We mould and machine small drive components, and want to sell a complete sub-micro metal gear servo for the control surfaces of model aircraft. Flyers will buy it as a spare, so it has to fit the airframes, receivers and arms that they already own.

1. At 6 V it gives 0.20 N m at stall and turns 60 degrees in 0.11 s. It works from 4.8 to 6 V and draws no more than 1 A at stall.
2. It turns through 180 degrees. Pulses of 1 to 2 ms at 50 Hz command the middle 90 degrees, and 0.5 to 2.5 ms the whole. Stalling it against the end of its travel must not damage it.
3. It holds a steady pushrod load of 0.44 kg at 15 mm from the output axis. Its arm takes 0.9 mm pushrod wire at several radii from 10 to 15 mm.
4. Free play at the arm is no more than 1.5 degrees.
5. It weighs 13 g with its lead.
6. It drops into a cut-out of 23.5 x 12.5 mm, with two 2 mm mounting screws 28.5 mm apart. It reaches no more than 18 mm below the mounting face, and 18 mm above it with arm and screw.
7. The output has the 40-tooth servo spline, 4.2 mm across, with an M2 screw in its centre.
8. The lead reaches at least 110 mm from the case and ends in a three-way plug for 0.64 mm square pins at 2.54 mm pitch.
9. A 10 N tug on the lead must not reach the electrical connections.
10. It flies in dry weather, with engine or propeller vibration. It needn't survive immersion.
11. We plan 100,000 a year. It is a low-priced product, and cost comes before refinement. Our gear hobs begin at module 0.3, and we don't want to buy a finer hobbing line.

The designer's answer:

**One ratio for both torque and speed**

Sixty degrees in 0.11 s is 545 degrees a second, or 91 rpm. The cut-out leaves about 21 x 10 mm inside a 1 mm wall, so I look for a motor with a flatted can and settle on 8 x 10 x 12 mm: 24,000 rpm free and 1.45 mN m at stall, of which bridge and lead leave 1.38. With 5 % of drag, the speed asks for 22,800 / 91 = 251:1. If the gears pass on 58 %, the torque is 1.38 x 251 x 0.58 = 201 mN m. On these assumed losses both needs are only just reached, with nothing in hand, so the sum doesn't prove them. Fresh grease may raise the efficiency to 0.75, which gives 0.26 N m, so I size teeth, shaft and stops for that.

At the 15 mm hole, the steady load is 0.065 / 0.015 = 4.3 N, the rated stall 13 N and the hardest stall 17 N.

**Four meshes in 23 mm**

Four meshes in a row, at 5.0 and three times 5.3 mm between centres, put the output 20.9 mm from the motor. With half the motor and half the last gear that is 30 mm, too long for the cut-out. I fold the train onto two axes instead: a fixed pin in the middle and the output axis. Now the motor stands 10.3 mm from the output, and the same sum is 19.6 mm. The gears lie in layers 0.4 mm apart, above the upright motor.

Module 0.3 would suit the hobs, but a wheel inside 10 mm then has about 30 teeth. Against 9-tooth pinions, four such meshes give only 3.33^4 = 123:1. I therefore take module 0.2 for three meshes and 0.25 for the last: 41/9 x 44/9 x 40/13 x 33/9 = 251.3. The three compound wheels and the output are metal injection moulded, which forms wheel and pinion in one piece and needs no hob. The motor's pinion is cut from drawn brass pinion wire.

The last mesh settles the metal. At 0.20 N m its teeth carry 0.20 / 0.00416 = 48 N over 2.7 mm of face. The contact pressure between steel teeth at the pitch point is about 1,470 MPa. Brass on brass would still see about 1,000 MPa, where brass begins to yield under its surface near 500. So these four pieces are 42CrMo4, to be hardened. The hardest stall raises the pressure to about 1,680 MPa, which asks for a yield strength above 1,680 / 1.67 = 1,000 MPa; the hardness has yet to be specified. Face widths grow with the load: 0.6, 0.7, 1.2 and 2.7 mm.

Play comes mostly from the last mesh and its bearings. I thin the last wheel's teeth by only 0.025 mm, nickel included, and the two fast wheels by 0.045 mm, since their errors shrink on the way to the arm.

**A deck that sets the centres**

Teeth this fine can't depend on how two shells meet. A separate frame of glass-filled nylon carries motor, pin, potentiometer and board. Its three seats are drilled and reamed in one jig. The 1.2 mm deck lies across the seam with 0.05 mm of room all round, so it also lines up the shells, and their corner posts clamp it.

The shells are PA6, injection moulded. The wall is 1.0 mm but falls to about 0.6 mm beside the screws' shanks, which nylon fills more readily than ABS. Beside the sunk heads only a rim of about 0.2 mm is left, 0.4 mm high, and the rounded edge thins it to nothing at the top; it carries nothing, but may not fill cleanly. If the first mouldings show that, the recesses must be opened to the side. Four 1.2 x 10 mm thread-forming screws go in from above and hold about 3.2 mm of thread in the lower posts.

**Holding and reading the output**

The potentiometer sits under the deck on the output axis. Its 1.6 mm shaft runs up through the second wheel, which spins freely on it, and into the output gear, where it is also the lower bearing. That saves a bearing and a shaft, but I estimate its bending stress at 75 MPa under the steady load and 235 MPa at the rated stall, hence 305 MPa at the hardest, as long as its upper end is clamped without play. If it worked loose, the stress would double, to 610 MPa, so this needs a test, and the shaft's yield strength from its maker.

An acetal insert joins shaft and gear. Its flats are squeezed by 0.04 mm, so the wiper follows the arm without play. A push on the arm passes through the insert and the second wheel into a step on the deck, because the potentiometer has more end play than the gears.

Above, a ball bearing would be smoother, but it takes more height than a plain bush and costs more. At stall the rod loads this upper bearing with 13.3 x 9.65 / 5.15 = 25 N, and the teeth with up to 14 N more, so a brass bush with a 4.7 mm bore and 1.0 mm length sees about 40 / (4.67 x 1.0) = 9 MPa, and that at standstill. The hardest stall makes it 11 MPa, and brass yields only above 100, so the bush won't be crushed. Its wear must be measured in a running test.

The ends of travel need a real stop. At 0.26 N m it takes 72 N at a radius of 3.6 mm. A 0.8 mm pin loaded 1.0 mm above its root would see 72 / 0.050 = 1,430 MPa and bend. I mould a flat lug onto the output gear instead. It meets lugs in the upper case over 2.5 mm², at 29 MPa. They meet at 98 degrees each way: past the 90 that is commanded, with 5 degrees allowed for sensor error, and before the potentiometer's own end at 110.

**Arm, lead and board**

The arm is white acetal with 1.0 mm holes at 10, 12.5 and 15 mm. At the hub's edge it is about 4.35 mm wide and 1.4 mm thick, so 17.3 N gives 17.3 x 11.9 / 4.4 = 47 MPa. It yields near 24 N.

The H-bridge is good for 1.8 A against 0.7 A at stall. The board is glued to two legs of the frame and soldered to the potentiometer's pins. The lead's TPU relief is moulded onto it, and holds the end wall in a groove. The slot is open to the seam, so the lower case needs no side core; a tongue on the frame shuts it.

**Assembly**

1. Press the pinion onto the motor, the insert into the output gear and the bush into the upper case. Solder the finished lead to the board.
2. Fit pin, motor and potentiometer to the frame, then stack the three wheels.
3. Hold the potentiometer's shaft at neutral with a blade in the slot at its back, and press on the output. Grease the teeth, add the board and solder it.
4. Lower the drive into the lower case, put on the cover and drive the screws.
5. Measure and store the neutral, then fit label, arm and screw.

The output is pressed onto its shaft, so a stripped wheel isn't a field repair.

**Against the brief**

1. Torque and speed: 0.20 N m and 0.11 s by calculation; to be tested, since both rest on assumed losses; if they fall short, the motor must be stronger. At 4.8 V both fall by about a fifth. Stall current: met, 0.7 A.
2. Travel: met, 180 degrees inside stops 196 apart. The pulse widths rest on the microcontroller's program, and stalling on the stops on the plastic lugs: both to be tested.
3. Steady load: to be tested. It needs about 0.26 A, which puts 0.26² x 8.3 = 0.56 W of heat into the motor. Wire and radii: met.
4. Play: about 1 degree by estimate; to be tested.
5. Mass: about 12.3 g by estimate before solder, glue and grease; to be weighed.
6. Fit: met for the case, which is 23 x 12 mm, reaches 16.1 mm below the mounting face, and 15.9 mm above it over the arm's screw. The soft relief stands 5 mm past the wall, so the servo can't drop straight in: it goes in tilted, lead end first, and the relief must bend. To be tested; if it jams, the relief must be shorter. Mounting holes: met, 2.2 mm and 28.5 mm apart.
7. Spline and screw: met, 40 teeth, 4.2 mm across, and M2.
8. Lead and plug: met, with nearly 130 mm of lead.
9. Tug: 10 N over some 11 mm² of flange is 0.9 MPa in shear, but the flange may fold through the slot first, or the wires slip in the relief; to be tested.
10. Dry use: there are no seals, so damp and dust can get in. Vibration: to be tested; the arm's screw has a locking patch.
11. Volume: moulds suit it, and no finer hobs are needed. Price: not costed, which must be done before release.

design.py (build123d, millimetres) builds the pieces and their assembly, and ends with product, the parts list, where each made piece names the folder of its shop programs. Its other words: bodies: what moves as one, the first standing still; joins: how the copies of a body hold; joints: a tree, each at 0 in the pose drawn; stops: copies that meet at the end of a range; couples: gears, screws, belts and cables; cables: drawn only; order: each copy with the way it comes from, and how far; show: about six seconds of the product at work; in_place: wound, tied or threaded where it sits; yearly: how many are made in a year; spec: the ratings, loads, sizes and flows of such a product; drives: what moves each axis; tools: tool points with their payload; tolerances: datums, sizes and fits that matter, by piece. Part 1 of 2:

FILE: design.py
"""Sub-micro metal gear servo, 13 g: 4.8 to 6 V, 0.20 N m at stall, 0.11 s per 60 degrees, 180 degrees of travel inside its stops."""
from math import acos, cos, pi, radians, sin, sqrt, tan

from build123d import *


# Case, outside
CASE_L, CASE_W = 23.0, 12.0
SEAM_Z, TOP_Z = 16.1, 22.3
WALL = 1.0  # down to 0.65 at the screws and round the lobe, which nylon fills and ABS doesn't
TUB_DRAFT, DRAFT = 0.8, 0.6
TUB_R, COVER_R, EDGE_R, FOOT_R = 1.0, 0.4, 0.25, 0.2
INSIDE_R = 0.3
TAB_SPAN, TAB_T, TAB_R = 33.4, 1.1, 0.15
MOUNT_PITCH, MOUNT_D = 28.5, 2.2  # for M2 tapping screws
PIN_X, CENTRES = -0.1, 5.3
OUT_X = PIN_X + CENTRES
TURRET_D, LOBE_D, TURRET_Z, TURRET_R, BLEND_R = 11.0, 5.2, 26.1, 0.4, 0.4
DISC_D, DISC_Z = 9.2, 26.5
PIP_D, PIP_FOOT_D, PIP_Z = 2.2, 3.0, 27.3
LABEL_X, LABEL_L, LABEL_W, LABEL_T, LABEL_R, LABEL_GAP = -5.6, 5.0, 9.4, 0.1, 0.4, 0.1

# Case screws: 1.2 mm, thread forming
SCREW_X, SCREW_Y = 10.2, 4.7
SCREW_D, SCREW_PITCH, SCREW_HEAD_D, SCREW_HEAD_H = 1.2, 0.3, 2.0, 0.7
SCREW_L = 10.0
SCREW_SEAT_Z, SCREW_SEAT_D = TOP_Z - 0.4, 2.1
SCREW_CLEAR_D, PILOT_D, PILOT_Z, POST_R = 1.3, 0.95, 11.0, 1.4
CORNERS = [(sx * SCREW_X, sy * SCREW_Y) for sx in (-1, 1) for sy in (-1, 1)]

# Gear train: module, teeth, profile shift, thinning. 41/9 x 44/9 x 40/13 x 33/9 = 251.3 : 1
# The wheels carry all the thinning: most in the fast meshes, which bear 0.05 less and 0.075 more between centres, and least in the last, which the horn feels
NICKEL = 0.005  # on the output gear, whose teeth and journal leave room for it
MOTOR_PINION, FIRST_WHEEL = (0.2, 9, 0.45, 0), (0.2, 41, -0.45, 0.045)
FIRST_PINION, SECOND_WHEEL = (0.2, 9, 0.45, 0), (0.2, 44, -0.45, 0.045)
SECOND_PINION, THIRD_WHEEL = (0.2, 13, 0.45, 0), (0.2, 40, -0.45, 0.025)
THIRD_PINION, OUTPUT_WHEEL = (0.25, 9, 0.5, 0), (0.25, 33, -0.3, 0.015 + 2 * NICKEL)
# The hobs begin at module 0.3: each wheel is metal injection moulded in one piece with its pinion or spline, and the motor's pinion is cut from drawn pinion wire
PRESSURE_ANGLE, TIP_CUT = 20, 0.07  # the pinions' tips are so many modules shorter, for a land of 0.28 modules or more
MOTOR_X = PIN_X - MOTOR_PINION[0] * (MOTOR_PINION[1] + FIRST_WHEEL[1]) / 2
PLAY, GEAR_GAP = 0.05, 0.4  # each stack floats by 3 x PLAY; with their tilt and the cover's tolerance, two wheels come 0.36 closer at most
FIRST_B, SECOND_B, THIRD_B, OUTPUT_B = 0.6, 0.7, 1.2, 2.7  # face widths
RUNNING_FIT, POT_FIT, PRESS_FIT = 0.02, 0.01, 0.01  # with the thinning, the running fits leave 1 degree of backlash at the horn
LEAD_IN, LEAD_R, BREAK = 0.3, 0.15, 0.1  # length and radial depth of a lead-in, and a broken edge

# Inner frame
DECK_Z, DECK_T, DECK_GAP = 15.4, 1.2, 0.05
DECK_TOP = DECK_Z + DECK_T
SKIRT_H, SKIRT_WALL, GLUE_GAP, SEAT_FIT, LEG_W, LEG_ROOT_W = 4.0, 0.95, 0.05, 0.02, 3.0, 4.0
PIN_BOSS_D, PIN_BOSS_Z = 2.6, DECK_TOP + 0.15
PIN_D, PIN_L, PIN_Z, PIN_CHAMFER, PIN_END_GAP = 1.0, 11.5, 15.1, 0.2, 0.15
STEP_D, STEP_BACK = 4.7, 0.8  # the output's stack stands on this step, which is cut back for the first wheel

# Levels of the gears
FIRST_Z = PIN_BOSS_Z + PLAY
SECOND_Z = FIRST_Z + FIRST_B + GEAR_GAP
THIRD_Z = SECOND_Z + SECOND_B + GEAR_GAP
OUTPUT_Z = THIRD_Z + THIRD_B + GEAR_GAP
INSERT_Z = OUTPUT_Z - PLAY
HUB_D, HUB_H = 5.4, 1.85
HUB_Z = OUTPUT_Z + OUTPUT_B + HUB_H
CEILING_Z, LOBE_CEILING_Z = HUB_Z + PLAY, 24.3
FIRST_L, SECOND_L, THIRD_L = THIRD_Z - PLAY - FIRST_Z, INSERT_Z - PLAY - SECOND_Z, LOBE_CEILING_Z - PLAY - THIRD_Z
MOTOR_PINION_Z, MOTOR_PINION_L = 16.0, 2.0
TURRET_ROOM_D, LOBE_ROOM_D = 9.2, 3.8

# Output shaft
BUSH_BORE, COLLAR_Z, COLLAR_CHAMFER = 4.7, 27.0, 0.25
JOURNAL_D = BUSH_BORE - RUNNING_FIT - 2 * NICKEL
BUSH_D, BUSH_L, BUSH_TIGHT, LIP_D = 5.6, 1.0, 0.1, 4.9  # knurled outside
SPLINE, SPLINE_ANGLE = (0.1, 40, 0, 0), 30  # 40-tooth servo spline, 4.2 across
NECK_D, SPLINE_Z, SPLINE_TOP, SPLINE_CHAMFER = 3.7, 27.4, 29.8, 0.2
THREAD_D, THREAD_PITCH, THREAD_DEPTH, TAP_DRILL_DEPTH = 2.0, 0.4, 3.7, 4.3  # M2, depths
INSERT_D, INSERT_FLAT, INSERT_L, INSERT_ROUND_L = 3.2, 1.3, 3.8, 2.2  # its bore is round at the mouth, where the shaft bends most
FLAT_TIGHT = 0.04  # both of its flats are squeezed by this, so the wiper follows the horn without play
INSERT_TIGHT, INSERT_BAND = 0.07, 0.068  # its round is this much larger than the pocket, which closes its bore on the shaft; the band of pocket, round and bore
INSERT_GROWTH = 0.05  # it lengthens as it is pressed in, and is moulded so much shorter
GATE_ROOM_D, GATE_ROOM_H = 1.4, 0.8  # a notch in the pocket's mouth takes the stub of the insert's gate
STOP_W, STOP_REACH, STOP_TOP = 1.2, 4.4, HUB_Z - PLAY  # 2.5 mm2 of flat face take the 72 N of the hardest stall
LUG_L, LUG_R, LUG_TIP, LUG_Z = 1.8, BUSH_D / 2 + PLAY, 2.1, OUTPUT_Z + OUTPUT_B + GEAR_GAP / 2
TRAVEL, OVERTRAVEL = 90, 8  # the stops lie beyond the end commands, and inside the potentiometer's 110 degrees

# Horn
HORN_Z, HORN_TOP, HORN_HUB_D, HORN_ANGLE = 27.2, 30.8, 6.2, -90
ARM_REACH, ARM_T, ARM_ROOT_W, ARM_TIP_W, ARM_TIP_R = 17.1, 1.4, 4.6, 3.2, 1.4
HORN_HOLE_D = 2.2
HORN_TIGHT = 0.03  # the socket is this much smaller across than the spline
LINK_D, LINK_PITCH, LINK_HOLES, LINK_OUTER = 1.0, 2.5, 3, 15.0  # pushrod holes
HORN_SCREW_L, HORN_HEAD_D, HORN_HEAD_H = 4.0, 3.0, 1.2

# Motor, 8 x 10 x 12, and potentiometer
MOTOR_D, MOTOR_FLATS, MOTOR_L, MOTOR_Z = 10.0, 8.0, 12.0, 14.3
MOTOR_BOSS_D, MOTOR_BOSS_H, MOTOR_CAP_H, MOTOR_SHAFT_D, MOTOR_END_GAP = 3.6, 1.2, 0.6, 1.0, 0.3
ARMATURE_D, ARMATURE_L = 6.2, 7.0
MOTOR_TAG_X, MOTOR_TAG_Y, MOTOR_TAG_L, TAG_T, TAG_W = 2.2, 2.9, 1.0, 0.2, 0.9
POT_D, POT_H, POT_BOSS_D, POT_NOSE, POT_NOSE_W = 7.6, 3.8, 3.0, 4.0, 4.6  # the nose carries the pins, and is the key
POT_SHAFT_D, POT_FLAT, POT_END_GAP, POT_SLOT, POT_PIN_D, POT_PIN_END = 1.6, 0.5, 0.2, 0.5, 0.4, 0.6
WIPER_D, WIPER_T, WIPER_Z, WIPER_PLAY = 5.6, 0.7, -2.0, 0.15  # more end play than the gears have, so a push on the horn ends on the deck

# Lead, strain relief and board
WIRE_D, INNER_WIRE_D = 1.2, 0.5
RELIEF_Z, RELIEF_TIP_X = 6.0, 16.5
RELIEF_W, RELIEF_H, RELIEF_TIP_W, RELIEF_TIP_H, RELIEF_R = 5.6, 3.4, 4.9, 2.4, 0.7
FLANGE_H, FLANGE_T, GROOVE_W, GROOVE_H = 4.8, 0.8, 4.8, 2.4  # the wall lies in the groove between flange and shoulder
SLOT_W, SLOT_H, SLOT_DRAFT, TONGUE_DRAFT = 4.6, 2.2, 1, 2  # slot and tongue squeeze the groove by 0.1 a side
RELIEF_X = CASE_L / 2 - WALL - (SEAM_Z - RELIEF_Z) * tan(radians(TUB_DRAFT))
BOARD_L, BOARD_W, BOARD_T, BOARD_R, BOARD_NOTCH_R = 9.1, 9.4, 0.8, 0.5, 1.9
BOARD_X, BOARD_Z = 4.85, RELIEF_Z - WIRE_D / 2 - BOARD_T
WIRE_HOLE_X, WIRE_HOLE_D, WIRE_HOLE_PITCH = BOARD_X - 3.4, 0.6, MOTOR_TAG_Y / 2
LEAD_PAD_X = BOARD_X + 3.25
LEDGE_XS, LEDGE_T, LEDGE_Y, LEDGE_GAP = (2.8, 7.6), 0.9, 4.0, 0.1

# Plug: three-way servo socket, 2.54 pitch, for 0.64 square pins
PLUG_L, PLUG_W, PLUG_T, PLUG_PITCH, PLUG_KEY = 13.8, 7.6, 2.5, 2.54, 0.5
PLUG_GRIP_L, PLUG_GRIP_T, PLUG_WINDOW_X, PLUG_WINDOW_L, PLUG_WINDOW_T = 4.8, 0.2, 8.0, 2.2, 0.5
PLUG_LATCH_X, PLUG_LATCH_T = 6.3, 0.2
CONTACT_W, CONTACT_X, CONTACT_L = 1.6, 2.0, 10.8
PLUG_PLACE = Location((60.3, -11.0, 14.8), (-22, 40, -72))

# Twist tie round the lead's bow: its plane, its band, and the bundle that it holds
TIE_PLANE = Plane((34.2, -0.4, 13.3), x_dir=(-0.1, 0.93, 0.35), z_dir=(0.87, -0.09, 0.49))
TIE_W, TIE_T = 1.6, 0.25
BUNDLE_W, BUNDLE_H, BUNDLE_R = 4.1, 4.4, 0.8
BOW = [
    ((22.7, -0.1, 8.9), (0.0, 1.0, 0.1)),
    ((27.9, -0.2, 10.9), (0.0, 1.0, 0.2)),
    ((34.2, -0.5, 13.1), (-0.1, 0.9, 0.4)),
    ((40.2, -0.9, 15.8), (-0.1, 0.9, 0.4)),
    ((43.5, -1.3, 18.1), (-0.1, 0.9, 0.4)),
    ((44.8, -2.2, 20.8), (-0.1, 0.9, 0.4)),
    ((43.7, -3.2, 23.1), (-0.1, 0.9, 0.4)),
    ((41.3, -3.6, 23.5), (-0.1, 0.9, 0.4)),
    ((39.0, -3.2, 21.8), (-0.1, 0.9, 0.4)),
    ((36.6, -1.9, 17.8), (-0.1, 0.9, 0.4)),
    ((33.5, -1.0, 14.3), (-0.1, 0.9, 0.4)),
    ((26.6, -0.9, 11.9), (0.0, 1.0, 0.0)),
    ((21.5, -1.9, 10.8), (0.0, 0.7, -0.7)),
    ((17.4, -2.2, 10.7), (0.0, 0.2, -1.0)),
    ((15.2, 1.0, 10.8), (0.0, 0.0, -1.0)),
    ((18.7, 4.5, 10.7), (0.0, 0.0, -1.0)),
    ((26.8, 3.9, 10.6), (0.0, -0.4, -0.9)),
    ((31.2, 1.6, 10.6), (0.1, -0.8, -0.5)),
    ((35.0, 0.1, 12.0), (0.1, -0.9, -0.4)),
    ((42.5, -0.9, 13.2), (0.1, -0.7, -0.7)),
    ((50.5, -3.2, 13.9), (0.3, -0.3, -0.9)),
    ((56.9, -6.8, 14.2), (0.6, 0.0, -0.8)),
]

LOW = (Align.CENTER, Align.CENTER, Align.MIN)
HIGH = (Align.CENTER, Align.CENTER, Align.MAX)
DRILL_CONE = tan(radians(90 - 118 / 2))


def level(z):
    return Plane.XY.offset(z)


def tip_d(gear):
    module, teeth, shift, _ = gear
    return module * (teeth + 2 + 2 * shift - 2 * TIP_CUT * (teeth < 17))


def toothed(gear, angle=PRESSURE_ANGLE):
    """The outline of an involute gear, with a tooth on +x."""
    module, teeth, shift, thinning = gear
    tip, alpha = tip_d(gear) / 2, radians(angle)
    root, base = module * (teeth / 2 + shift - 1.25), module * teeth / 2 * cos(alpha)
    thickness = module * (pi / 2 + 2 * shift * tan(alpha)) - thinning
    foot = max(root, base)

    def flank(r, tooth, side):
        roll = acos(min(base / r, 1))
        turn = 2 * pi * tooth / teeth + side * (thickness / (module * teeth) + tan(alpha) - alpha - tan(roll) + roll)
        return r * cos(turn), r * sin(turn)

    edges = []
    for k in range(teeth):
        for side in (-1, 1):
            edges.append(Edge.make_three_point_arc(*(flank(r, k, side) for r in (foot, (foot + tip) / 2, tip))))
            if root < base:
                edges.append(Edge.make_line(flank(root, k, side), flank(foot, k, side)))
        edges.append(Edge.make_three_point_arc(flank(tip, k, -1), flank(tip, k, 0), flank(tip, k, 1)))
        edges.append(Edge.make_three_point_arc(flank(root, k, 1), flank(root, k + 0.5, 0), flank(root, k + 1, -1)))
    return Face(Wire(edges))


def turned(outline):
    """A body of revolution about z from (radius, z) points."""
    with BuildPart() as body:
        with BuildSketch(Plane.XZ):
            Polygon(*outline, align=None)
        revolve(axis=Axis.Z)
    return body.part


def drilled(d, depth):
    """A blind hole down from z = 0, with the drill's point."""
    return turned([(0, 0), (0, -depth - d / 2 * DRILL_CONE), (d / 2, -depth), (d / 2, 0)])


def two_lobes(turret_d, lobe_d, blend):
    """A circle round the output and one round the gear pin, blended into each other."""
    big, small = turret_d / 2 + blend, lobe_d / 2 + blend
    along = (CENTRES ** 2 + small ** 2 - big ** 2) / (2 * CENTRES)
    pin, out = Vector(PIN_X, 0), Vector(OUT_X, 0)
    blends = [Vector(PIN_X + along, side * sqrt(small ** 2 - along ** 2)) for side in (1, -1)]
    on_turret, on_lobe = [c + (out - c) * blend / big for c in blends], [c + (pin - c) * blend / small for c in blends]
    with BuildSketch() as lobes:
        with BuildLine():
            ThreePointArc(on_turret[1], (OUT_X + turret_d / 2, 0), on_turret[0])
            RadiusArc(on_turret[0], on_lobe[0], blend)
            ThreePointArc(on_lobe[0], (PIN_X - lobe_d / 2, 0), on_lobe[1])
            RadiusArc(on_lobe[1], on_turret[1], blend)
        make_face()
    return lobes.sketch


def motor_outline(more=0.0):
    with BuildSketch() as can:
        Circle(MOTOR_D / 2 + more)
        Rectangle(2 * MOTOR_D, MOTOR_FLATS + 2 * more, mode=Mode.INTERSECT)
    return can.sketch


def pot_outline(more=0.0):
    with BuildSketch() as body:
        Circle(POT_D / 2 + more)
        Rectangle(POT_NOSE + more, POT_NOSE_W + 2 * more, align=(Align.MAX, Align.CENTER))
    return body.sketch


def flatted(d, flat):
    """A circle with a flat toward -x, so far from its centre."""
    with BuildSketch() as end:
        Circle(d / 2)
        with Locations((-flat, 0)):
            Rectangle(d, 2 * d, align=(Align.MAX, Align.CENTER), mode=Mode.SUBTRACT)
    return end.sketch


def lead_slot(foot, less=0.0):
    """The slot in the tub's end wall as (y, z), from foot up to the seam, where it is widest."""
    low, high = (SLOT_W / 2 - less + (z - RELIEF_Z) * tan(radians(SLOT_DRAFT)) for z in (foot, SEAM_Z))
    return [(-low, foot), (low, foot), (high, SEAM_Z), (-high, SEAM_Z)]


def slot_room():
    with BuildPart() as room:
        with BuildSketch(Plane.YZ.offset(RELIEF_X - FLANGE_T)) as slot:
            Polygon(*lead_slot(RELIEF_Z - SLOT_H / 2), align=None)
            fillet(slot.vertices().group_by(Axis.Y)[0], RELIEF_R)
        extrude(amount=3 * WALL)
    return room.part


def cross_recess(span, width, depth):
    """A cross recess down from z = 0."""
    with BuildPart() as recess:
        Box(span, width, depth, align=HIGH)
        Box(width, span, depth, align=HIGH)
        Cone(width * 0.8, span / 2, depth, align=HIGH, mode=Mode.INTERSECT)
    return recess.part


def shell_room(end_z, post_z, post_r, slope):
    """The inside of a shell from the seam to end_z, less the corner posts that begin at post_z."""
    lean, way = 2 * abs(post_z - SEAM_Z) * tan(radians(slope)), 1 if end_z > SEAM_Z else -1
    with BuildPart() as room:
        with BuildSketch(level(post_z)) as plan:
            Rectangle(CASE_L - 2 * WALL - lean, CASE_W - 2 * WALL - lean)
            with Locations(*CORNERS):
                Circle(post_r, mode=Mode.SUBTRACT)
            fillet(plan.vertices(), 2 * INSIDE_R)
        extrude(amount=end_z - post_z)
        draft(room.faces().sort_by(Axis.Z)[1:-1], level(post_z), way * slope)
        fillet(room.edges().group_by(Axis.Z)[-1 if way > 0 else 0], INSIDE_R)
        with BuildSketch(level(SEAM_Z)):
            Rectangle(CASE_L - 2 * WALL, CASE_W - 2 * WALL)
        extrude(amount=post_z - SEAM_Z, taper=slope)
    return room.part


def make_lower_case():
    room, slot = shell_room(WALL, DECK_Z, POST_R, TUB_DRAFT), slot_room()
    with BuildPart() as tub:
        with BuildSketch(level(SEAM_Z)):
            Rectangle(CASE_L, CASE_W)
        extrude(amount=-SEAM_Z, taper=TUB_DRAFT)
        fillet([e for e in tub.edges() if e.center().Z < SEAM_Z - 1], TUB_R)
        add(room, mode=Mode.SUBTRACT)
        # Lead-in for the deck
        with BuildSketch(level(SEAM_Z)):
            Rectangle(CASE_L - 2 * (WALL - LEAD_R), CASE_W - 2 * (WALL - LEAD_R))
        extrude(amount=-LEAD_IN, taper=30, mode=Mode.SUBTRACT)
        # Ledges under the board
        with BuildSketch(level(BOARD_Z - LEDGE_GAP)):
            with Locations(*[(x, side * (LEDGE_Y + WALL / 2), 0) for x in LEDGE_XS for side in (-1, 1)]):
                Rectangle(LEDGE_T, WALL)
        extrude(amount=WALL / 2 - BOARD_Z, taper=-DRAFT)
        # Pad under the motor's rear bearing
        with Locations((MOTOR_X, 0, WALL)):
            Cylinder(MOTOR_BOSS_D / 2, MOTOR_Z - MOTOR_L - MOTOR_CAP_H - MOTOR_END_GAP - WALL, align=LOW)
            Cylinder(MOTOR_BOSS_D / 2 - 0.7, MOTOR_Z, align=LOW, mode=Mode.SUBTRACT)
        # Pilot holes of the case screws
        with Locations(*[(x, y, PILOT_Z) for x, y in CORNERS]):
            Cylinder(PILOT_D / 2, SEAM_Z - PILOT_Z, align=LOW, mode=Mode.SUBTRACT)
        with Locations(*[(x, y, DECK_Z) for x, y in CORNERS]):
            Cylinder(SCREW_CLEAR_D / 2, SEAM_Z - DECK_Z, align=LOW, mode=Mode.SUBTRACT)
            Cone(PILOT_D / 2, SCREW_CLEAR_D / 2, SCREW_PITCH, align=HIGH, mode=Mode.SUBTRACT)
        # The strain relief slides down this slot with the drive, and the frame's tongue shuts it
        add(slot, mode=Mode.SUBTRACT)
    return tub.part


def make_upper_case():
    room = shell_room(TOP_Z - WALL, DECK_TOP, SCREW_CLEAR_D / 2 + WALL, DRAFT)
    outside, inside = two_lobes(TURRET_D, LOBE_D, BLEND_R), two_lobes(TURRET_ROOM_D, LOBE_ROOM_D, BLEND_R + WALL)
    disc = two_lobes(DISC_D, PIP_FOOT_D, BLEND_R)
    with BuildPart() as turret:
        with BuildSketch(level(TOP_Z - WALL / 2)):
            add(outside)
        extrude(amount=TURRET_Z - TOP_Z + WALL / 2, taper=1)
        fillet(turret.edges().group_by(Axis.Z)[-1], TURRET_R)
        # The raised disc runs on round the foot of the pip
        with BuildSketch(level(TURRET_Z)):
            add(disc)
        extrude(amount=DISC_Z - TURRET_Z, taper=5)
        fillet(turret.edges().group_by(Axis.Z)[-1], EDGE_R)
        with Locations((PIN_X, 0, DISC_Z)):
            Cone(PIP_D / 2, PIP_D / 2 - 0.03, PIP_Z - DISC_Z, align=LOW)
        fillet(turret.edges().group_by(Axis.Z)[-1], TAB_R)
    with BuildPart() as tabs:
        with BuildSketch(level(SEAM_Z)):
            Rectangle(TAB_SPAN, CASE_W)
        extrude(amount=TAB_T, taper=DRAFT)
        fillet([e for e in tabs.edges() if abs(e.center().X) > CASE_L / 2 and e.center().Z > SEAM_Z + 0.1], TAB_R)
        with Locations((-MOUNT_PITCH / 2, 0, SEAM_Z), (MOUNT_PITCH / 2, 0, SEAM_Z)):
            Cone(MOUNT_D / 2, MOUNT_D / 2 + 0.02, TAB_T, align=LOW, mode=Mode.SUBTRACT)
    with BuildPart() as cover:
        with BuildSketch(level(SEAM_Z)):
            Rectangle(CASE_L, CASE_W)
        extrude(amount=TOP_Z - SEAM_Z, taper=DRAFT)
        fillet([e for e in cover.edges() if SEAM_Z + 1 < e.center().Z < TOP_Z - 1], COVER_R)
        fillet(cover.edges().group_by(Axis.Z)[-1], FOOT_R)
        add([tabs.part, turret.part])
        fillet(cover.faces().filter_by(Plane.XY).filter_by_position(Axis.Z, TOP_Z - PLAY, TOP_Z + PLAY)[0].inner_wires()[0].edges(), FOOT_R)
        with BuildSketch(level(TOP_Z)):
            with Locations((LABEL_X, 0)):
                RectangleRounded(LABEL_L + 2 * LABEL_GAP, LABEL_W + 2 * LABEL_GAP, LABEL_R + LABEL_GAP)
        extrude(amount=-LABEL_T, mode=Mode.SUBTRACT)
        # Gear room
        add(room, mode=Mode.SUBTRACT)
        with BuildSketch(level(TOP_Z - WALL)):
            add(inside)
        extrude(amount=CEILING_Z - TOP_Z + WALL, taper=DRAFT, mode=Mode.SUBTRACT)
        # Two lugs that the output's stop meets
        with BuildSketch(level(LUG_Z)):
            for side in (-1, 1):
                with Locations(Location((OUT_X, 0), side * (TRAVEL + OVERTRAVEL))), Locations((LUG_TIP, side * (STOP_W + LUG_L) / 2)):
                    Rectangle(CASE_W / 2, LUG_L, align=(Align.MIN, Align.CENTER))
            with Locations((OUT_X, 0)):
                Circle((TURRET_ROOM_D + WALL) / 2, mode=Mode.INTERSECT)
                Circle(LUG_R, mode=Mode.SUBTRACT)
        extrude(amount=CEILING_Z - LUG_Z + 0.1)
        # Seats of the bush and the gear pin
        with Locations((OUT_X, 0, CEILING_Z)):
            Cylinder((BUSH_D - BUSH_TIGHT) / 2, BUSH_L, align=LOW, mode=Mode.SUBTRACT)
            Cone(LUG_R - 0.02, (BUSH_D - BUSH_TIGHT) / 2, LEAD_IN, align=LOW, mode=Mode.SUBTRACT)
            Cylinder(LIP_D / 2, DISC_Z - CEILING_Z, align=LOW, mode=Mode.SUBTRACT)
        with Locations((PIN_X, 0, LOBE_CEILING_Z)):
            Cone(LOBE_ROOM_D / 2 + 0.1, LOBE_ROOM_D / 2 + 0.2, CEILING_Z - LOBE_CEILING_Z + 0.1, align=LOW)
            Cylinder(PIN_D / 2, PIN_Z + PIN_L + PIN_END_GAP - LOBE_CEILING_Z, align=LOW, mode=Mode.SUBTRACT)
            Cone(PIN_D / 2 + LEAD_R, PIN_D / 2, LEAD_IN, align=LOW, mode=Mode.SUBTRACT)
        # Screw holes with sunk heads
        with Locations(*[(x, y, SCREW_SEAT_Z) for x, y in CORNERS]):
            Cylinder(SCREW_SEAT_D / 2, WALL, align=LOW, mode=Mode.SUBTRACT)
            Cylinder(SCREW_CLEAR_D / 2, SCREW_SEAT_Z - SEAM_Z, align=HIGH, mode=Mode.SUBTRACT)
    return cover.part


def make_inner_frame():
    """Gear deck that carries motor, potentiometer and board; it lies across the seam and lines up both shells"""
    half_l, half_w = CASE_L / 2 - WALL - DECK_GAP, CASE_W / 2 - WALL - DECK_GAP
    depth, tip = DECK_Z - BOARD_Z - BOARD_T, RELIEF_Z + SLOT_H / 2
    around_motor, motor_pocket, pin_seat = motor_outline(SKIRT_WALL), motor_outline(GLUE_GAP), drilled(PIN_D, PIN_BOSS_Z - PIN_Z)
    around_pot, pot_pocket = pot_outline(SKIRT_WALL + 0.15), pot_outline(GLUE_GAP)
    with BuildPart() as jaws:
        with BuildSketch(level(DECK_Z)):
            with Locations((MOTOR_X, 0)):
                add(around_motor)
            with Locations((POST_R + 2 * INSIDE_R - SCREW_X, 0)):
                Rectangle(CASE_L, CASE_W, align=(Align.MIN, Align.CENTER), mode=Mode.INTERSECT)
        extrude(amount=-SKIRT_H, taper=TUB_DRAFT)
    # The skirt round the potentiometer runs out in two legs, on which the board is seated
    with BuildPart() as legs:
        with BuildSketch(level(DECK_Z)):
            with Locations((OUT_X, 0)):
                add(around_pot)
        extrude(amount=-depth, taper=TUB_DRAFT)
        with BuildSketch(Plane.XZ):
            with Locations((OUT_X, DECK_Z)):
                Polygon((-CASE_W / 2, 0), (-CASE_W / 2, -SKIRT_H), (-LEG_ROOT_W / 2, -SKIRT_H), (-LEG_W / 2, -depth), (LEG_W / 2, -depth), (LEG_ROOT_W / 2, 0), align=None)
        extrude(amount=CASE_W, both=True, mode=Mode.INTERSECT)
    # The tongue fills the tub's slot, flush with the wall, and ends in the strain relief's groove
    with BuildPart() as tongue:
        with BuildSketch(Plane.XZ):
            outer = CASE_L / 2 - (SEAM_Z - tip) * tan(radians(TUB_DRAFT))
            Polygon((outer - WALL, tip), (outer, tip), (CASE_L / 2, SEAM_Z), (outer - WALL - (SEAM_Z - tip) * tan(radians(TONGUE_DRAFT)), SEAM_Z), align=None)
        extrude(amount=CASE_W, both=True)
        with BuildSketch(Plane.YZ):
            Polygon(*lead_slot(tip, DECK_GAP), align=None)
        extrude(amount=CASE_L, mode=Mode.INTERSECT)
    with BuildPart() as frame:
        add([jaws.part, legs.part])
        with BuildSketch(level(DECK_Z)):
            with Locations((MOTOR_X, 0)):
                add(motor_pocket)
        extrude(amount=-depth - 1, taper=-DRAFT, mode=Mode.SUBTRACT)
        with BuildSketch(level(DECK_Z)):
            Rectangle(2 * half_l, 2 * half_w)
        extrude(amount=DECK_T)
        chamfer(frame.edges().group_by(Axis.Z)[-1], 2 * BREAK)
        add(tongue.part)
        with Locations(*[(x, y, DECK_Z) for x, y in CORNERS]):
            Cylinder(SCREW_CLEAR_D / 2 + PLAY, DECK_T, align=LOW, mode=Mode.SUBTRACT)
        # Step under the second wheel
        with BuildSketch(level(DECK_TOP)):
            with Locations((OUT_X, 0)):
                Circle(STEP_D / 2)
            with Locations((OUT_X - STEP_BACK, 0)):
                Rectangle(STEP_D, STEP_D, align=(Align.MAX, Align.CENTER), mode=Mode.SUBTRACT)
        extrude(amount=SECOND_Z - PLAY - DECK_TOP)
        # The motor's face rests on a ring, and the gear pin stands in a boss. The three seats are reamed in one jig
        with Locations((MOTOR_X, 0, MOTOR_Z)):
            Cylinder(MOTOR_BOSS_D / 2 + SKIRT_WALL, DECK_Z - MOTOR_Z, align=LOW)
            Cylinder((MOTOR_BOSS_D + SEAT_FIT) / 2, DECK_TOP - MOTOR_Z, align=LOW, mode=Mode.SUBTRACT)
            Cone(MOTOR_BOSS_D / 2 + LEAD_R, MOTOR_BOSS_D / 2, LEAD_IN, align=LOW, mode=Mode.SUBTRACT)
        with Locations((PIN_X, 0, MOTOR_Z)):
            Cylinder(PIN_BOSS_D / 2, PIN_BOSS_Z - MOTOR_Z, align=LOW)
        with Locations((PIN_X, 0, PIN_BOSS_Z)):
            add(pin_seat, mode=Mode.SUBTRACT)
            Cone(PIN_D / 2, PIN_D / 2 + LEAD_IN, LEAD_IN, align=HIGH, mode=Mode.SUBTRACT)
        with BuildSketch(level(DECK_Z)):
            with Locations((OUT_X, 0)):
                add(pot_pocket)
        extrude(amount=-depth - 1, taper=-DRAFT, mode=Mode.SUBTRACT)
        with Locations((OUT_X, 0, DECK_Z)):
            Cylinder((POT_BOSS_D + SEAT_FIT) / 2, SECOND_Z - DECK_Z, align=LOW, mode=Mode.SUBTRACT)
            Cone(POT_BOSS_D / 2 + LEAD_R, POT_BOSS_D / 2, LEAD_IN, align=LOW, mode=Mode.SUBTRACT)
    return frame.part


def make_motor_pinion():
    outline, bore = toothed(MOTOR_PINION), MOTOR_SHAFT_D - PRESS_FIT
    with BuildPart() as pinion:
        extrude(outline, amount=MOTOR_PINION_L, dir=(0, 0, 1))
        Cylinder(bore / 2, MOTOR_PINION_L, align=LOW, mode=Mode.SUBTRACT)
        with Locations((0, 0, MOTOR_PINION_L)):
            Cone(bore / 2, bore / 2 + LEAD_R, LEAD_R, align=HIGH, mode=Mode.SUBTRACT)
    return pinion.part


def cluster(wheel, width, pinion, length, bore):
    """A wheel with its pinion on top, in one piece. The bore has a lead-in underneath; the pinion's tips have one for the next wheel"""
    large, small, r = toothed(wheel), toothed(pinion), tip_d(pinion) / 2
    blank = turned([(0, 0), (r + LEAD_R, 0), (r + LEAD_R, length - 2 * LEAD_R), (r - LEAD_R, length), (0, length)])
    with BuildPart() as gear:
        extrude(small, amount=length, dir=(0, 0, 1))
        add(blank, mode=Mode.INTERSECT)
        extrude(large, amount=width, dir=(0, 0, 1))
        Cylinder(bore / 2, length, align=LOW, mode=Mode.SUBTRACT)
        Cone(bore / 2 + LEAD_IN, bore / 2, LEAD_IN, align=LOW, mode=Mode.SUBTRACT)
    return gear.part


def make_first_wheel():
    return cluster(FIRST_WHEEL, FIRST_B, FIRST_PINION, FIRST_L, PIN_D + RUNNING_FIT)


def make_second_wheel():
    return cluster(SECOND_WHEEL, SECOND_B, SECOND_PINION, SECOND_L, POT_SHAFT_D + RUNNING_FIT)


def make_third_wheel():
    return cluster(THIRD_WHEEL, THIRD_B, THIRD_PINION, THIRD_L, PIN_D + RUNNING_FIT)


def output_profile():
    """The output gear above its teeth as (radius, z): hub, journal, neck and the blank of the spline."""
    collar, top, r = COLLAR_Z - OUTPUT_Z, SPLINE_TOP - OUTPUT_Z, tip_d(SPLINE) / 2
    return [(HUB_D / 2, OUTPUT_B), (HUB_D / 2, HUB_Z - OUTPUT_Z), (JOURNAL_D / 2, HUB_Z - OUTPUT_Z), (JOURNAL_D / 2, collar - COLLAR_CHAMFER), (JOURNAL_D / 2 - COLLAR_CHAMFER, collar),
            (NECK_D / 2, collar), (NECK_D / 2, SPLINE_Z - OUTPUT_Z), (r, SPLINE_Z - OUTPUT_Z), (r, top - SPLINE_CHAMFER), (r - SPLINE_CHAMFER, top)]


def make_output_gear():
    top, foot, r = SPLINE_TOP - OUTPUT_Z, SPLINE_Z - OUTPUT_Z, tip_d(SPLINE) / 2
    teeth, ribs, pocket = toothed(OUTPUT_WHEEL), toothed(SPLINE, SPLINE_ANGLE), flatted(INSERT_D, INSERT_FLAT)
    shaft = turned([(0, OUTPUT_B), *output_profile()[:7], (0, foot)])
    crown = turned([(0, foot), (2 * r - SPLINE_CHAMFER, foot), (2 * r - SPLINE_CHAMFER, top - r), (r - SPLINE_CHAMFER, top), (0, top)])
    tap_drill = drilled(THREAD_D - THREAD_PITCH, TAP_DRILL_DEPTH)
    with BuildPart() as output:
        with BuildSketch(level(foot)):
            add(ribs)
        extrude(amount=top - foot, dir=(0, 0, 1))
        add(crown, mode=Mode.INTERSECT)
        add(shaft)
        extrude(teeth, amount=OUTPUT_B, dir=(0, 0, 1))
        # Stop
        with BuildSketch(level(OUTPUT_B)):
            Rectangle(2 * STOP_REACH, STOP_W, align=(Align.MIN, Align.CENTER))
            Circle(STOP_REACH, mode=Mode.INTERSECT)
        extrude(amount=STOP_TOP - OUTPUT_Z - OUTPUT_B)
        # M2 for the horn screw
        with Locations((0, 0, top)):
            Cylinder(THREAD_D / 2, THREAD_DEPTH, align=HIGH, mode=Mode.SUBTRACT)
            add(tap_drill, mode=Mode.SUBTRACT)
        # Flatted pocket for the insert
        extrude(pocket, amount=INSERT_Z + INSERT_L - OUTPUT_Z, dir=(0, 0, 1), mode=Mode.SUBTRACT)
        Cone(INSERT_D / 2 + LEAD_R, INSERT_FLAT - LEAD_R, 4 * LEAD_R, align=LOW, mode=Mode.SUBTRACT)
        with Locations((INSERT_D / 2, 0)):
            Cylinder(GATE_ROOM_D / 2, GATE_ROOM_H, align=LOW, mode=Mode.SUBTRACT)
    return output.part


def make_shaft_insert():
    """Couples the output gear to the potentiometer's shaft; its foot is the thrust face on the second pinion"""
    outside, r = flatted(INSERT_D + INSERT_TIGHT, INSERT_FLAT + FLAT_TIGHT), POT_SHAFT_D / 2
    bore = turned([(0, 0), (r + LEAD_R, 0), (r, LEAD_IN), (r, INSERT_L), (0, INSERT_L)])
    with BuildPart() as socket:
        add(bore)
        with Locations((FLAT_TIGHT - POT_FLAT, 0, INSERT_ROUND_L)):
            Box(r, INSERT_D, INSERT_L, align=(Align.MAX, Align.CENTER, Align.MIN), mode=Mode.SUBTRACT)
    with BuildPart() as insert:
        extrude(outside, amount=INSERT_L - INSERT_GROWTH - LEAD_IN, dir=(0, 0, 1))
        extrude(insert.faces().sort_by(Axis.Z)[-1], amount=LEAD_IN, taper=20)
        add(socket.part, mode=Mode.SUBTRACT)
    return insert.part


def bush_profile():
    return [(BUSH_D / 2, 0), (BUSH_D / 2, BUSH_L - LEAD_IN), (BUSH_D / 2 - LEAD_R, BUSH_L)]


def make_output_bush():
    return turned([(BUSH_BORE / 2, 0), *bush_profile(), (BUSH_BORE / 2, BUSH_L)])


def make_horn():
    height, socket = HORN_TOP - HORN_Z, toothed((SPLINE[0] * (1 - HORN_TIGHT / tip_d(SPLINE)), *SPLINE[1:]), SPLINE_ANGLE)
    with BuildPart() as horn:
        with BuildSketch(level(height - ARM_T)) as plan:
            Polygon((ARM_REACH, ARM_TIP_W / 2), (0, ARM_ROOT_W / 2), (0, -ARM_ROOT_W / 2), (ARM_REACH, -ARM_TIP_W / 2), align=None)
            fillet(plan.vertices().group_by(Axis.X)[-1], ARM_TIP_R)
            Circle(HORN_HUB_D / 2)
            fillet([v for v in plan.vertices() if 0 < v.X < HORN_HUB_D / 2], BLEND_R)
        extrude(amount=ARM_T, taper=DRAFT)
        fillet(horn.edges().group_by(Axis.Z)[-1], EDGE_R)
        Cone(HORN_HUB_D / 2 - 0.03, HORN_HUB_D / 2, height - ARM_T, align=LOW)
        # Socket for the 40-tooth servo spline: it is pushed on by hand and stays, and has a lead-in
        extrude(socket, amount=SPLINE_TOP - HORN_Z, dir=(0, 0, 1), mode=Mode.SUBTRACT)
        Cone(tip_d(SPLINE) / 2 + BREAK, tip_d(SPLINE) / 2 - LEAD_IN, BREAK + LEAD_IN, align=LOW, mode=Mode.SUBTRACT)
        Cylinder(HORN_HOLE_D / 2, height, align=LOW, mode=Mode.SUBTRACT)
        with Locations(*[(LINK_OUTER - k * LINK_PITCH, 0) for k in range(LINK_HOLES)]):
            Cylinder(LINK_D / 2, height, align=LOW, mode=Mode.SUBTRACT)
    return horn.part


def lead_section():
    """Three wires side by side, and the web that joins them."""
    with BuildSketch() as ribbon:
        with GridLocations(WIRE_D, 0, 3, 1):
            Circle(WIRE_D / 2)
        Rectangle(2 * WIRE_D, WIRE_D / 2)
    return ribbon.sketch


def make_strain_relief():
    """Moulded onto the lead, which it anchors. Along x from the flange's face against the wall."""
    lead = lead_section()
    with BuildPart() as relief:
        with BuildSketch(Plane.YZ.offset(WALL)):
            RectangleRounded(RELIEF_W, RELIEF_H, RELIEF_R)
        with BuildSketch(Plane.YZ.offset(RELIEF_TIP_X - RELIEF_X)):
            RectangleRounded(RELIEF_TIP_W, RELIEF_TIP_H, RELIEF_R)
        loft(ruled=True)
        fillet(relief.edges().group_by(Axis.X)[-1], EDGE_R)
        with BuildSketch(Plane.YZ):
            RectangleRounded(GROOVE_W, GROOVE_H, RELIEF_R)
        extrude(amount=WALL)
        with BuildSketch(Plane.YZ):
            RectangleRounded(RELIEF_W, FLANGE_H, RELIEF_R)
        extrude(amount=-FLANGE_T)
        with BuildSketch(Plane.YZ.offset(-FLANGE_T)):
            add(lead)
        extrude(amount=RELIEF_TIP_X, mode=Mode.SUBTRACT)
    return relief.part


def make_label():
    with BuildPart() as label:
        with BuildSketch():
            RectangleRounded(LABEL_L, LABEL_W, LABEL_R)
        extrude(amount=LABEL_T)
    return label.part


def wire_holes():
    """On the board: motor, the potentiometer's end, wiper and other end, motor."""
    return [(WIRE_HOLE_X - BOARD_X, k * WIRE_HOLE_PITCH) for k in range(-2, 3)]


def board_outline():
    with BuildSketch() as outline:
        RectangleRounded(BOARD_L, BOARD_W, BOARD_R)
        with Locations(*[(x - BOARD_X, y) for x, y in CORNERS if x > 0]):
            Circle(BOARD_NOTCH_R, mode=Mode.SUBTRACT)
    return outline.sketch


def make_control_board():
    outline = board_outline()
    with BuildPart() as board:
        extrude(outline, amount=BOARD_T, dir=(0, 0, 1))
        with Locations(*wire_holes()):
            Cylinder(WIRE_HOLE_D / 2, BOARD_T, align=LOW, mode=Mode.SUBTRACT)
    return board.part


def make_motor():
    """Can with magnets and brush cap; the front face is z = 0."""
    outline = motor_outline()
    with BuildPart() as motor:
        extrude(outline, amount=MOTOR_L, dir=(0, 0, -1))
        fillet(motor.edges().group_by(Axis.Z)[-1], 0.3)
        Cylinder(MOTOR_BOSS_D / 2, MOTOR_BOSS_H, align=LOW)
        with Locations((0, 0, -MOTOR_L)):
            Cylinder(MOTOR_BOSS_D / 2, MOTOR_CAP_H, align=HIGH)
            with Locations((MOTOR_TAG_X, -MOTOR_TAG_Y), (MOTOR_TAG_X, MOTOR_TAG_Y)):
                Box(TAG_T, TAG_W, MOTOR_TAG_L, align=HIGH)
        with Locations((0, 0, -1.2)):
            Cylinder(ARMATURE_D / 2 + 0.2, ARMATURE_L + 0.4, align=HIGH, mode=Mode.SUBTRACT)
        with Locations((0, 0, -MOTOR_L)):
            Cylinder((MOTOR_SHAFT_D + RUNNING_FIT) / 2, MOTOR_L + MOTOR_BOSS_H, align=LOW, mode=Mode.SUBTRACT)
    return motor.part


def make_motor_rotor():
    with BuildPart() as rotor:
        with Locations((0, 0, PLAY - MOTOR_L)):
            Cylinder(MOTOR_SHAFT_D / 2, MOTOR_L - PLAY + MOTOR_PINION_Z + MOTOR_PINION_L - MOTOR_Z, align=LOW)
        with Locations((0, 0, -1.4)):
            Cylinder(ARMATURE_D / 2, ARMATURE_L, align=HIGH)
    return rotor.part


def make_potentiometer():
    """Body with its brass bush and three pins that reach through the board; the face against the deck is z = 0."""
    outline = pot_outline()
    with BuildPart() as pot:
        extrude(outline, amount=POT_H, dir=(0, 0, -1))
        chamfer(pot.edges().group_by(Axis.Z)[-1], LEAD_IN)
        Cylinder(POT_BOSS_D / 2, DECK_T, align=LOW)
        with Locations(*[(WIRE_HOLE_X - OUT_X, k * WIRE_HOLE_PITCH, -POT_H) for k in (-1, 0, 1)]):
            Cylinder(POT_PIN_D / 2, DECK_Z - POT_H - BOARD_Z + POT_PIN_END, align=HIGH)
        with Locations((0, 0, WIPER_Z)):
            Cylinder(WIPER_D / 2 + 0.1, WIPER_T + 2 * WIPER_PLAY, mode=Mode.SUBTRACT)
        Cylinder((POT_SHAFT_D + POT_FIT) / 2, 2 * POT_H, mode=Mode.SUBTRACT)
    return pot.part


def make_potentiometer_shaft():
    """One diameter from the body's back to the flatted end, with the wiper disc. It is the output's lower bearing: 75 MPa at the rated load, 235 at stall."""
    top, flat = INSERT_Z + INSERT_L - POT_END_GAP - DECK_Z, INSERT_Z + INSERT_ROUND_L - POT_END_GAP - DECK_Z
    r, cut = POT_SHAFT_D / 2, POT_SHAFT_D / 2 - POT_FLAT
    with BuildPart() as shaft:
        with Locations((0, 0, -POT_H)):
            Cylinder(r, POT_H + top, align=LOW)
        chamfer(shaft.edges().group_by(Axis.Z)[-1], LEAD_IN)
        # The flat has a lead-in, and runs out in a ramp
        with BuildSketch(Plane.XZ):
            Polygon((-POT_FLAT, flat), (-POT_FLAT, top - LEAD_IN), (LEAD_R - POT_FLAT, top), (-r - cut, top), (-r - cut, flat - 2 * cut), align=None)
        extrude(amount=r, both=True, mode=Mode.SUBTRACT)
        with Locations((0, 0, WIPER_Z)):
            Cylinder(WIPER_D / 2, WIPER_T)
        # While the output is pushed on, a blade in this slot holds the shaft at neutral and takes the push
        with Locations((0, 0, -POT_H)):
            Box(2 * POT_SHAFT_D, POT_SLOT, POT_SLOT, align=LOW, mode=Mode.SUBTRACT)
    return shaft.part


def make_gear_pin():
    with BuildPart() as pin:
        Cylinder(PIN_D / 2, PIN_L, align=LOW)
        chamfer(pin.edges().filter_by(GeomType.CIRCLE), PIN_CHAMFER)
    return pin.part


def pan_screw(d, length, head_d, head_h):
    recess = cross_recess(0.65 * head_d, 0.15 * head_d, 0.7 * head_h)
    with BuildPart() as screw:
        Cylinder(head_d / 2, head_h, align=LOW)
        fillet(screw.edges().group_by(Axis.Z)[-1], head_h / 2)
        Cylinder(d / 2, length, align=HIGH)
        chamfer(screw.edges().group_by(Axis.Z)[0], 0.12 * d)
        with Locations((0, 0, head_h)):
            add(recess, mode=Mode.SUBTRACT)
    return screw.part


def make_case_screw():
    return pan_screw(SCREW_D, SCREW_L, SCREW_HEAD_D, SCREW_HEAD_H)


def make_horn_screw():
    return pan_screw(THREAD_D, HORN_SCREW_L, HORN_HEAD_D, HORN_HEAD_H)


def make_plug_housing():
    """Along x from the end where the wires enter; two bevelled corners are its key."""
    ways = [(k * PLUG_PITCH, 0) for k in (-1, 0, 1)]
    with BuildPart() as plug:
        with BuildSketch(Plane.YZ) as nose:
            Rectangle(PLUG_W, PLUG_T)
            chamfer(nose.vertices().group_by(Axis.Y)[0], PLUG_KEY)
        extrude(amount=PLUG_L)
        with BuildSketch(Plane.YZ):
            with Locations((0, -PLUG_GRIP_T / 2)):
                Rectangle(PLUG_W + 0.1, PLUG_T + PLUG_GRIP_T)
        extrude(amount=PLUG_GRIP_L)
        with Locations((0, 0, -PLUG_T / 2 - PLUG_GRIP_T)):
            Box(1.6 * PLUG_GRIP_L, 0.3, 0.3, mode=Mode.SUBTRACT)
        # Latch windows, and the step of the latches behind them
        with BuildSketch(Plane.XZ):
            with Locations((PLUG_WINDOW_X, PLUG_T / 2)):
                Polygon((PLUG_LATCH_X - PLUG_WINDOW_X, 0), (PLUG_LATCH_X - PLUG_WINDOW_X, -PLUG_LATCH_T), (0, -PLUG_LATCH_T), (0, -PLUG_WINDOW_T),
                        (0.8, -PLUG_WINDOW_T), (PLUG_WINDOW_L, 0), align=None)
        extrude(amount=PLUG_W, both=True, mode=Mode.SUBTRACT)
        with BuildSketch(Plane.YZ):
            with Locations(*ways):
                Rectangle(CONTACT_W, CONTACT_W)
        extrude(amount=CONTACT_X + CONTACT_L, mode=Mode.SUBTRACT)
        # Funnels for the pins
        with BuildSketch(Plane.YZ.offset(PLUG_L)):
            with Locations(*ways):
                Rectangle(CONTACT_W + 0.1, CONTACT_W + 0.1)
        extrude(amount=-0.5, taper=45, mode=Mode.SUBTRACT)
        with BuildSketch(Plane.YZ.offset(PLUG_L)):
            with Locations(*ways):
                Rectangle(0.9, 0.9)
        extrude(amount=-PLUG_GRIP_L, mode=Mode.SUBTRACT)
    return plug.part


def make_plug_contact():
    """Crimp barrel and box socket along x"""
    barrel = 4.0
    with BuildPart() as contact:
        with BuildSketch(Plane.YZ):
            Circle(CONTACT_W / 2 - PLAY)
        extrude(amount=barrel)
        with BuildSketch(Plane.YZ.offset(barrel)):
            with Locations((0, -0.1)):
                Rectangle(CONTACT_W, CONTACT_W - 0.2)
        extrude(amount=CONTACT_L - barrel)
        with BuildSketch(Plane.YZ):
            Circle(WIRE_D / 2)
        extrude(amount=barrel - 0.5, mode=Mode.SUBTRACT)
        with BuildSketch(Plane.YZ.offset(CONTACT_L)):
            Rectangle(0.64, 0.64)
        extrude(amount=barrel + 0.5 - CONTACT_L, mode=Mode.SUBTRACT)
    return contact.part


def make_twist_tie():
    """Two turns round the three runs of the lead, along z, and the twisted ends."""
    with BuildSketch() as bundle:
        RectangleRounded(BUNDLE_W, BUNDLE_H, BUNDLE_R)
    with BuildSketch() as band:
        add(bundle.sketch)
        offset(amount=TIE_T)
        add(bundle.sketch, mode=Mode.SUBTRACT)
    with BuildSketch() as lap:
        add(bundle.sketch)
        offset(amount=1.6 * TIE_T)
        add(bundle.sketch, mode=Mode.SUBTRACT)
    with BuildSketch() as ends:
        SlotOverall(TIE_W, 3 * TIE_T)
    with BuildPart() as tie:
        extrude(band.sketch, amount=TIE_W - 0.2, dir=(0, 0, -1))
        extrude(lap.sketch, amount=TIE_W - 0.2, dir=(0, 0, 1))
        twist = Solid.extrude_linear_with_rotation(ends.face(), (0, 0, 0), (0, 0, 3.2), 270)
        with Locations(Plane((BUNDLE_R, (BUNDLE_H + TIE_T) / 2, 0), x_dir=(0, 0, 1), z_dir=(0, 1, 0))):
            add(twist)
    return tie.part


def lead_wire(k):
    """Brown (-1), red (0) or orange (1): from its pad on the board, through the relief and the bow, into its contact."""
    points = [Vector(x, k * WIRE_D, RELIEF_Z) for x in (LEAD_PAD_X, RELIEF_TIP_X)]
    points += [Vector(at) + Vector(side).normalized() * k * WIRE_D for at, side in BOW]
    points += [(PLUG_PLACE * Pos(x, k * PLUG_PITCH, 0)).position for x in (0, CONTACT_X + 3.0)]
    ways = [(b - at).normalized() + (at - a).normalized() for a, at, b in zip(points, points[1:], points[2:])]
    ways = [points[1] - points[0]] * 2 + ways[1:-1] + [points[-1] - points[-2]] * 2
    return [["case", list(at), list(way.normalized())] for at, way in zip(points, ways)]


def motor_wire(side):
    """From a tag, under the board and up into its hole. Both ends are fast to the frame, so it needs no slack."""
    y, z, bend = side * MOTOR_TAG_Y, MOTOR_Z - MOTOR_L - MOTOR_TAG_L / 2, 4 * INNER_WIRE_D
    way = [((MOTOR_X + MOTOR_TAG_X + TAG_T / 2, y, z), (1, 0, 0)), ((WIRE_HOLE_X - bend, y, z), (1, 0, 0)),
           ((WIRE_HOLE_X, y, z + bend), (0, 0, 1)), ((WIRE_HOLE_X, y, BOARD_Z + BOARD_T), (0, 0, 1))]
    return [["case", list(at), list(heading)] for at, heading in way]

if __name__ == "__main__":
    case_screw, plug_contact = make_case_screw(), make_plug_contact()
    assembly = Compound(children=[
        Location((0, 0, 0)) * make_lower_case(),  # Lower case-1
        Location((0, 0, 0)) * make_upper_case(),  # Upper case-1
        Location((0, 0, 0)) * make_inner_frame(),  # Inner frame-1
        *[Location((x, y, SCREW_SEAT_Z), (0, 0, 25)) * case_screw for x, y in CORNERS],  # Case screw
        Location((LABEL_X, 0, TOP_Z - LABEL_T)) * make_label(),  # Label-1
        Location((MOTOR_X, 0, MOTOR_Z)) * make_motor(),  # Motor-1
        Location((MOTOR_X, 0, MOTOR_Z)) * make_motor_rotor(),  # Motor rotor-1
        Location((MOTOR_X, 0, MOTOR_PINION_Z + MOTOR_PINION_L), (0, 180, 0)) * make_motor_pinion(),  # Motor pinion-1
        Location((PIN_X, 0, PIN_Z)) * make_gear_pin(),  # Gear pin-1
        Location((PIN_X, 0, FIRST_Z), (0, 0, 180)) * make_first_wheel(),  # First wheel-1
        Location((OUT_X, 0, SECOND_Z)) * make_second_wheel(),  # Second wheel-1
        Location((PIN_X, 0, THIRD_Z)) * make_third_wheel(),  # Third wheel-1
        Location((OUT_X, 0, INSERT_Z)) * make_shaft_insert(),  # Shaft insert-1
        Location((OUT_X, 0, OUTPUT_Z)) * make_output_gear(),  # Output gear-1
        Location((OUT_X, 0, CEILING_Z)) * make_output_bush(),  # Output bush-1
        Location((OUT_X, 0, HORN_Z), (0, 0, HORN_ANGLE)) * make_horn(),  # Horn-1
        Location((OUT_X, 0, HORN_TOP)) * make_horn_screw(),  # Horn screw-1
        Location((OUT_X, 0, DECK_Z)) * make_potentiometer(),  # Potentiometer-1
        Location((OUT_X, 0, DECK_Z)) * make_potentiometer_shaft(),  # Potentiometer shaft-1
        Location((BOARD_X, 0, BOARD_Z)) * make_control_board(),  # Control board-1
        Location((RELIEF_X, 0, RELIEF_Z)) * make_strain_relief(),  # Strain relief-1
        TIE_PLANE.location * make_twist_tie(),  # Twist tie-1
        PLUG_PLACE * make_plug_housing(),  # Plug housing-1
        *[PLUG_PLACE * Pos(CONTACT_X, k * PLUG_PITCH, 0) * plug_contact for k in (-1, 0, 1)],  # Plug contact
    ])

MOTOR = "brushed DC motor 8 x 10 x 12, 6 V, 24000 rpm and 0.06 A free, 1.45 mN m and 0.72 A at stall"
POT = "servo potentiometer 5 kOhm linear, 220 degrees, with brass bush, long pins and flatted 1.6 mm shaft of drawn stainless steel"
PLUG = "three-way servo socket plug 2.54 mm 3 A with crimp contacts"
UP, DOWN = [0, 0, 1], [0, 0, -1]
STALL_TORQUE, HARDEST_STALL, ROD_POINT = 0.2, 0.26, [OUT_X, -LINK_OUTER, HORN_TOP - ARM_T / 2]
WHEEL_STEEL, BRASS = "alloy steel 42CrMo4", "brass C360"

product = {
    "name": "Sub-micro metal gear servo, 13 g",
    "yearly": 100000,
    "pieces": {
        "Lower case": {"folder": "lower_case", "material": "PA6", "finish": "black plastic"},
        "Upper case": {"folder": "upper_case", "material": "PA6", "finish": "black plastic"},
        "Inner frame": {"folder": "inner_frame", "material": "PA6-GF30", "finish": "black plastic"},
        "Label": {"folder": "label", "material": "PET", "finish": "#202022 plastic"},
        "Motor pinion": {"folder": "motor_pinion", "material": BRASS, "finish": "brass"},
        "First wheel": {"folder": "first_wheel", "material": WHEEL_STEEL, "finish": "steel"},
        "Second wheel": {"folder": "second_wheel", "material": WHEEL_STEEL, "finish": "steel"},
        "Third wheel": {"folder": "third_wheel", "material": WHEEL_STEEL, "finish": "steel"},
        "Output gear": {"folder": "output_gear", "material": WHEEL_STEEL, "finish": "nickel"},
        "Shaft insert": {"folder": "shaft_insert", "material": "acetal (POM)", "finish": "white plastic"},
        "Output bush": {"folder": "output_bush", "material": BRASS, "finish": "brass"},
        "Horn": {"folder": "horn", "material": "acetal (POM)", "finish": "white plastic"},
        "Strain relief": {"folder": "strain_relief", "material": "TPU", "finish": "black rubber"},
        "Control board": {"folder": "control_board", "material": "FR4", "finish": "green plastic"},
        "Case screw": {"bought": "thread-forming screw 1.2 x 10, cross recessed pan head", "material": "steel", "finish": "zinc steel", "grams": 0.09,
                       "threads": [{"male": True, "d": SCREW_D, "pitch": -SCREW_PITCH, "from": [0, 0, 0], "to": [0, 0, -SCREW_L]}]},
        "Horn screw": {"bought": "machine screw M2 x 4, small cross recessed pan head, with locking patch", "material": "steel", "finish": "zinc steel", "grams": 0.14,
                       "threads": [{"male": True, "d": THREAD_D, "pitch": THREAD_PITCH, "from": [0, 0, 0], "to": [0, 0, -HORN_SCREW_L]}]},
        "Gear pin": {"bought": "hardened and ground dowel pin 1 h4 x 11.5", "material": "hardened steel", "finish": "steel", "grams": 0.07},
        "Motor": {"bought": MOTOR, "material": "steel", "finish": "zinc steel", "grams": 2.3},
        "Motor rotor": {"bought": MOTOR, "material": "steel", "finish": "copper", "grams": 0.9},
        "Potentiometer": {"bought": POT, "material": "PBT-GF30", "finish": "black plastic", "grams": 0.45},
        "Potentiometer shaft": {"bought": POT, "material": "stainless steel", "finish": "stainless steel", "grams": 0.2},
        "Plug housing": {"bought": PLUG, "material": "PA6", "finish": "black plastic", "grams": 0.2},
        "Plug contact": {"bought": PLUG, "material": "phosphor bronze", "finish": "gold", "grams": 0.06},
        "Twist tie": {"bought": "twist tie, plastic-coated wire", "material": "PVC", "finish": "black plastic", "grams": 0.08},
    },
    "bodies": {
        "case": ["Lower case-1"],
        "output": ["Output gear-1", "Horn-1", "Horn screw-1", "Potentiometer shaft-1", "Shaft insert-1"],
        "third gear": ["Third wheel-1"],
        "second gear": ["Second wheel-1"],
        "first gear": ["First wheel-1"],
        "rotor": ["Motor rotor-1", "Motor pinion-1"],
    },
    "joins": [
        ["Motor pinion-1", "Motor rotor-1", "press"],
        ["Shaft insert-1", "Output gear-1", "press"],
        ["Potentiometer shaft-1", "Shaft insert-1", "press"],
        ["Horn-1", "Output gear-1", "press"],
        ["Output bush-1", "Upper case-1", "press"],
        ["Motor-1", "Inner frame-1", "glue"],
        ["Potentiometer-1", "Inner frame-1", "glue"],
        ["Control board-1", "Inner frame-1", "glue"],
        ["Potentiometer-1", "Control board-1", "solder"],
        ["Label-1", "Upper case-1", "glue"],
    ],
    "tolerances": {
        "Shaft insert": {"features": [{"at": [0, (INSERT_D + INSERT_TIGHT) / 2, INSERT_L / 2], "size": [-INSERT_BAND / 2, INSERT_BAND / 2]},
                                      {"at": [0, POT_SHAFT_D / 2, INSERT_L / 2], "size": [0, INSERT_BAND]}]},
        "Output gear": {"features": [{"at": [0, INSERT_D / 2, INSERT_L / 2], "size": [-INSERT_BAND / 2, INSERT_BAND / 2]}]},
    },
    "joints": [
        {"name": "output", "type": "hinge", "on": "case", "moves": "output", "at": [OUT_X, 0, CEILING_Z], "axis": UP, "range": [-TRAVEL, TRAVEL]},
        {"name": "third gear", "type": "hinge", "on": "case", "moves": "third gear", "at": [PIN_X, 0, THIRD_Z], "axis": UP},
        {"name": "second gear", "type": "hinge", "on": "case", "moves": "second gear", "at": [OUT_X, 0, SECOND_Z], "axis": UP},
        {"name": "first gear", "type": "hinge", "on": "case", "moves": "first gear", "at": [PIN_X, 0, FIRST_Z], "axis": UP},
        {"name": "rotor", "type": "hinge", "on": "case", "moves": "rotor", "at": [MOTOR_X, 0, MOTOR_Z], "axis": UP},
    ],
    "stops": [{"joint": "output", "at": at, "between": ["Output gear-1", "Upper case-1"]} for at in (-TRAVEL - OVERTRAVEL, TRAVEL + OVERTRAVEL)],
    "couples": [
        {"follows": "third gear", "drive": "output", "ratio": -OUTPUT_WHEEL[1] / THIRD_PINION[1], "between": ["Third wheel-1", "Output gear-1"]},
        {"follows": "second gear", "drive": "third gear", "ratio": -THIRD_WHEEL[1] / SECOND_PINION[1], "between": ["Second wheel-1", "Third wheel-1"]},
        {"follows": "first gear", "drive": "second gear", "ratio": -SECOND_WHEEL[1] / FIRST_PINION[1], "between": ["First wheel-1", "Second wheel-1"]},
        {"follows": "rotor", "drive": "first gear", "ratio": -FIRST_WHEEL[1] / MOTOR_PINION[1], "between": ["Motor pinion-1", "First wheel-1"]},
    ],
    # The motor has 8.3 ohms and 2.2 mN m an ampere; bridge and lead leave it 0.69 A and 1.38 mN m. x 251.3 is 0.20 N m at stall at an efficiency of 0.58,
    # and 0.26 at 0.75 with fresh grease, for which teeth, shaft and stops are sized; a third of the 0.20 for good. 24000 rpm / 251.3, less 5 % of drag, is 545 degrees a second
    "drives": [{"joint": "output", "by": ["Motor-1", "Motor rotor-1"], "rated": 0.065, "peak": STALL_TORQUE, "speed": 545, "brake": False}],
    # The payload is a pushrod's steady 4.3 N across the arm, not a weight along the axis
    "tools": [{"on": "Horn-1", "at": ROD_POINT, "payload_kg": 0.44}],
    # Rail VIN: 4.8 to 6 V from the receiver, 0.12 A running and 0.7 A at stall, by the red and brown wires (28 AWG) and the 3 A plug.
    # Rail +3V3: 10 mA from the board's regulator, for the microcontroller, the bridge's logic and the potentiometer.
    # Motor: DRV8837 H-bridge (1.8 A), by two 30 AWG wires. Potentiometer: the microcontroller's analogue input, by its three pins in the board.
    # Command: pulses of 1 to 2 ms on the orange wire give 45 degrees each way, and 0.5 to 2.5 ms all the travel. The keyed potentiometer and its track err by 5 degrees at most,
    # so no command reaches a stop; at the final test the neutral is measured and stored in the microcontroller, over the orange wire.
    # There is no brake or stop button: taking VIN away stops the motor.
    # The microcontroller comes programmed with the position loop and a cut-out at stall; its program is left out
    "cables": [
        *[{"d": WIRE_D, "finish": colour, "through": lead_wire(k)} for k, colour in ((-1, "#5a3426 plastic"), (0, "#d2230f plastic"), (1, "#f5820f plastic"))],
        *[{"d": INNER_WIRE_D, "finish": colour, "through": motor_wire(side)} for side, colour in ((-1, "red plastic"), (1, "black plastic"))],
    ],
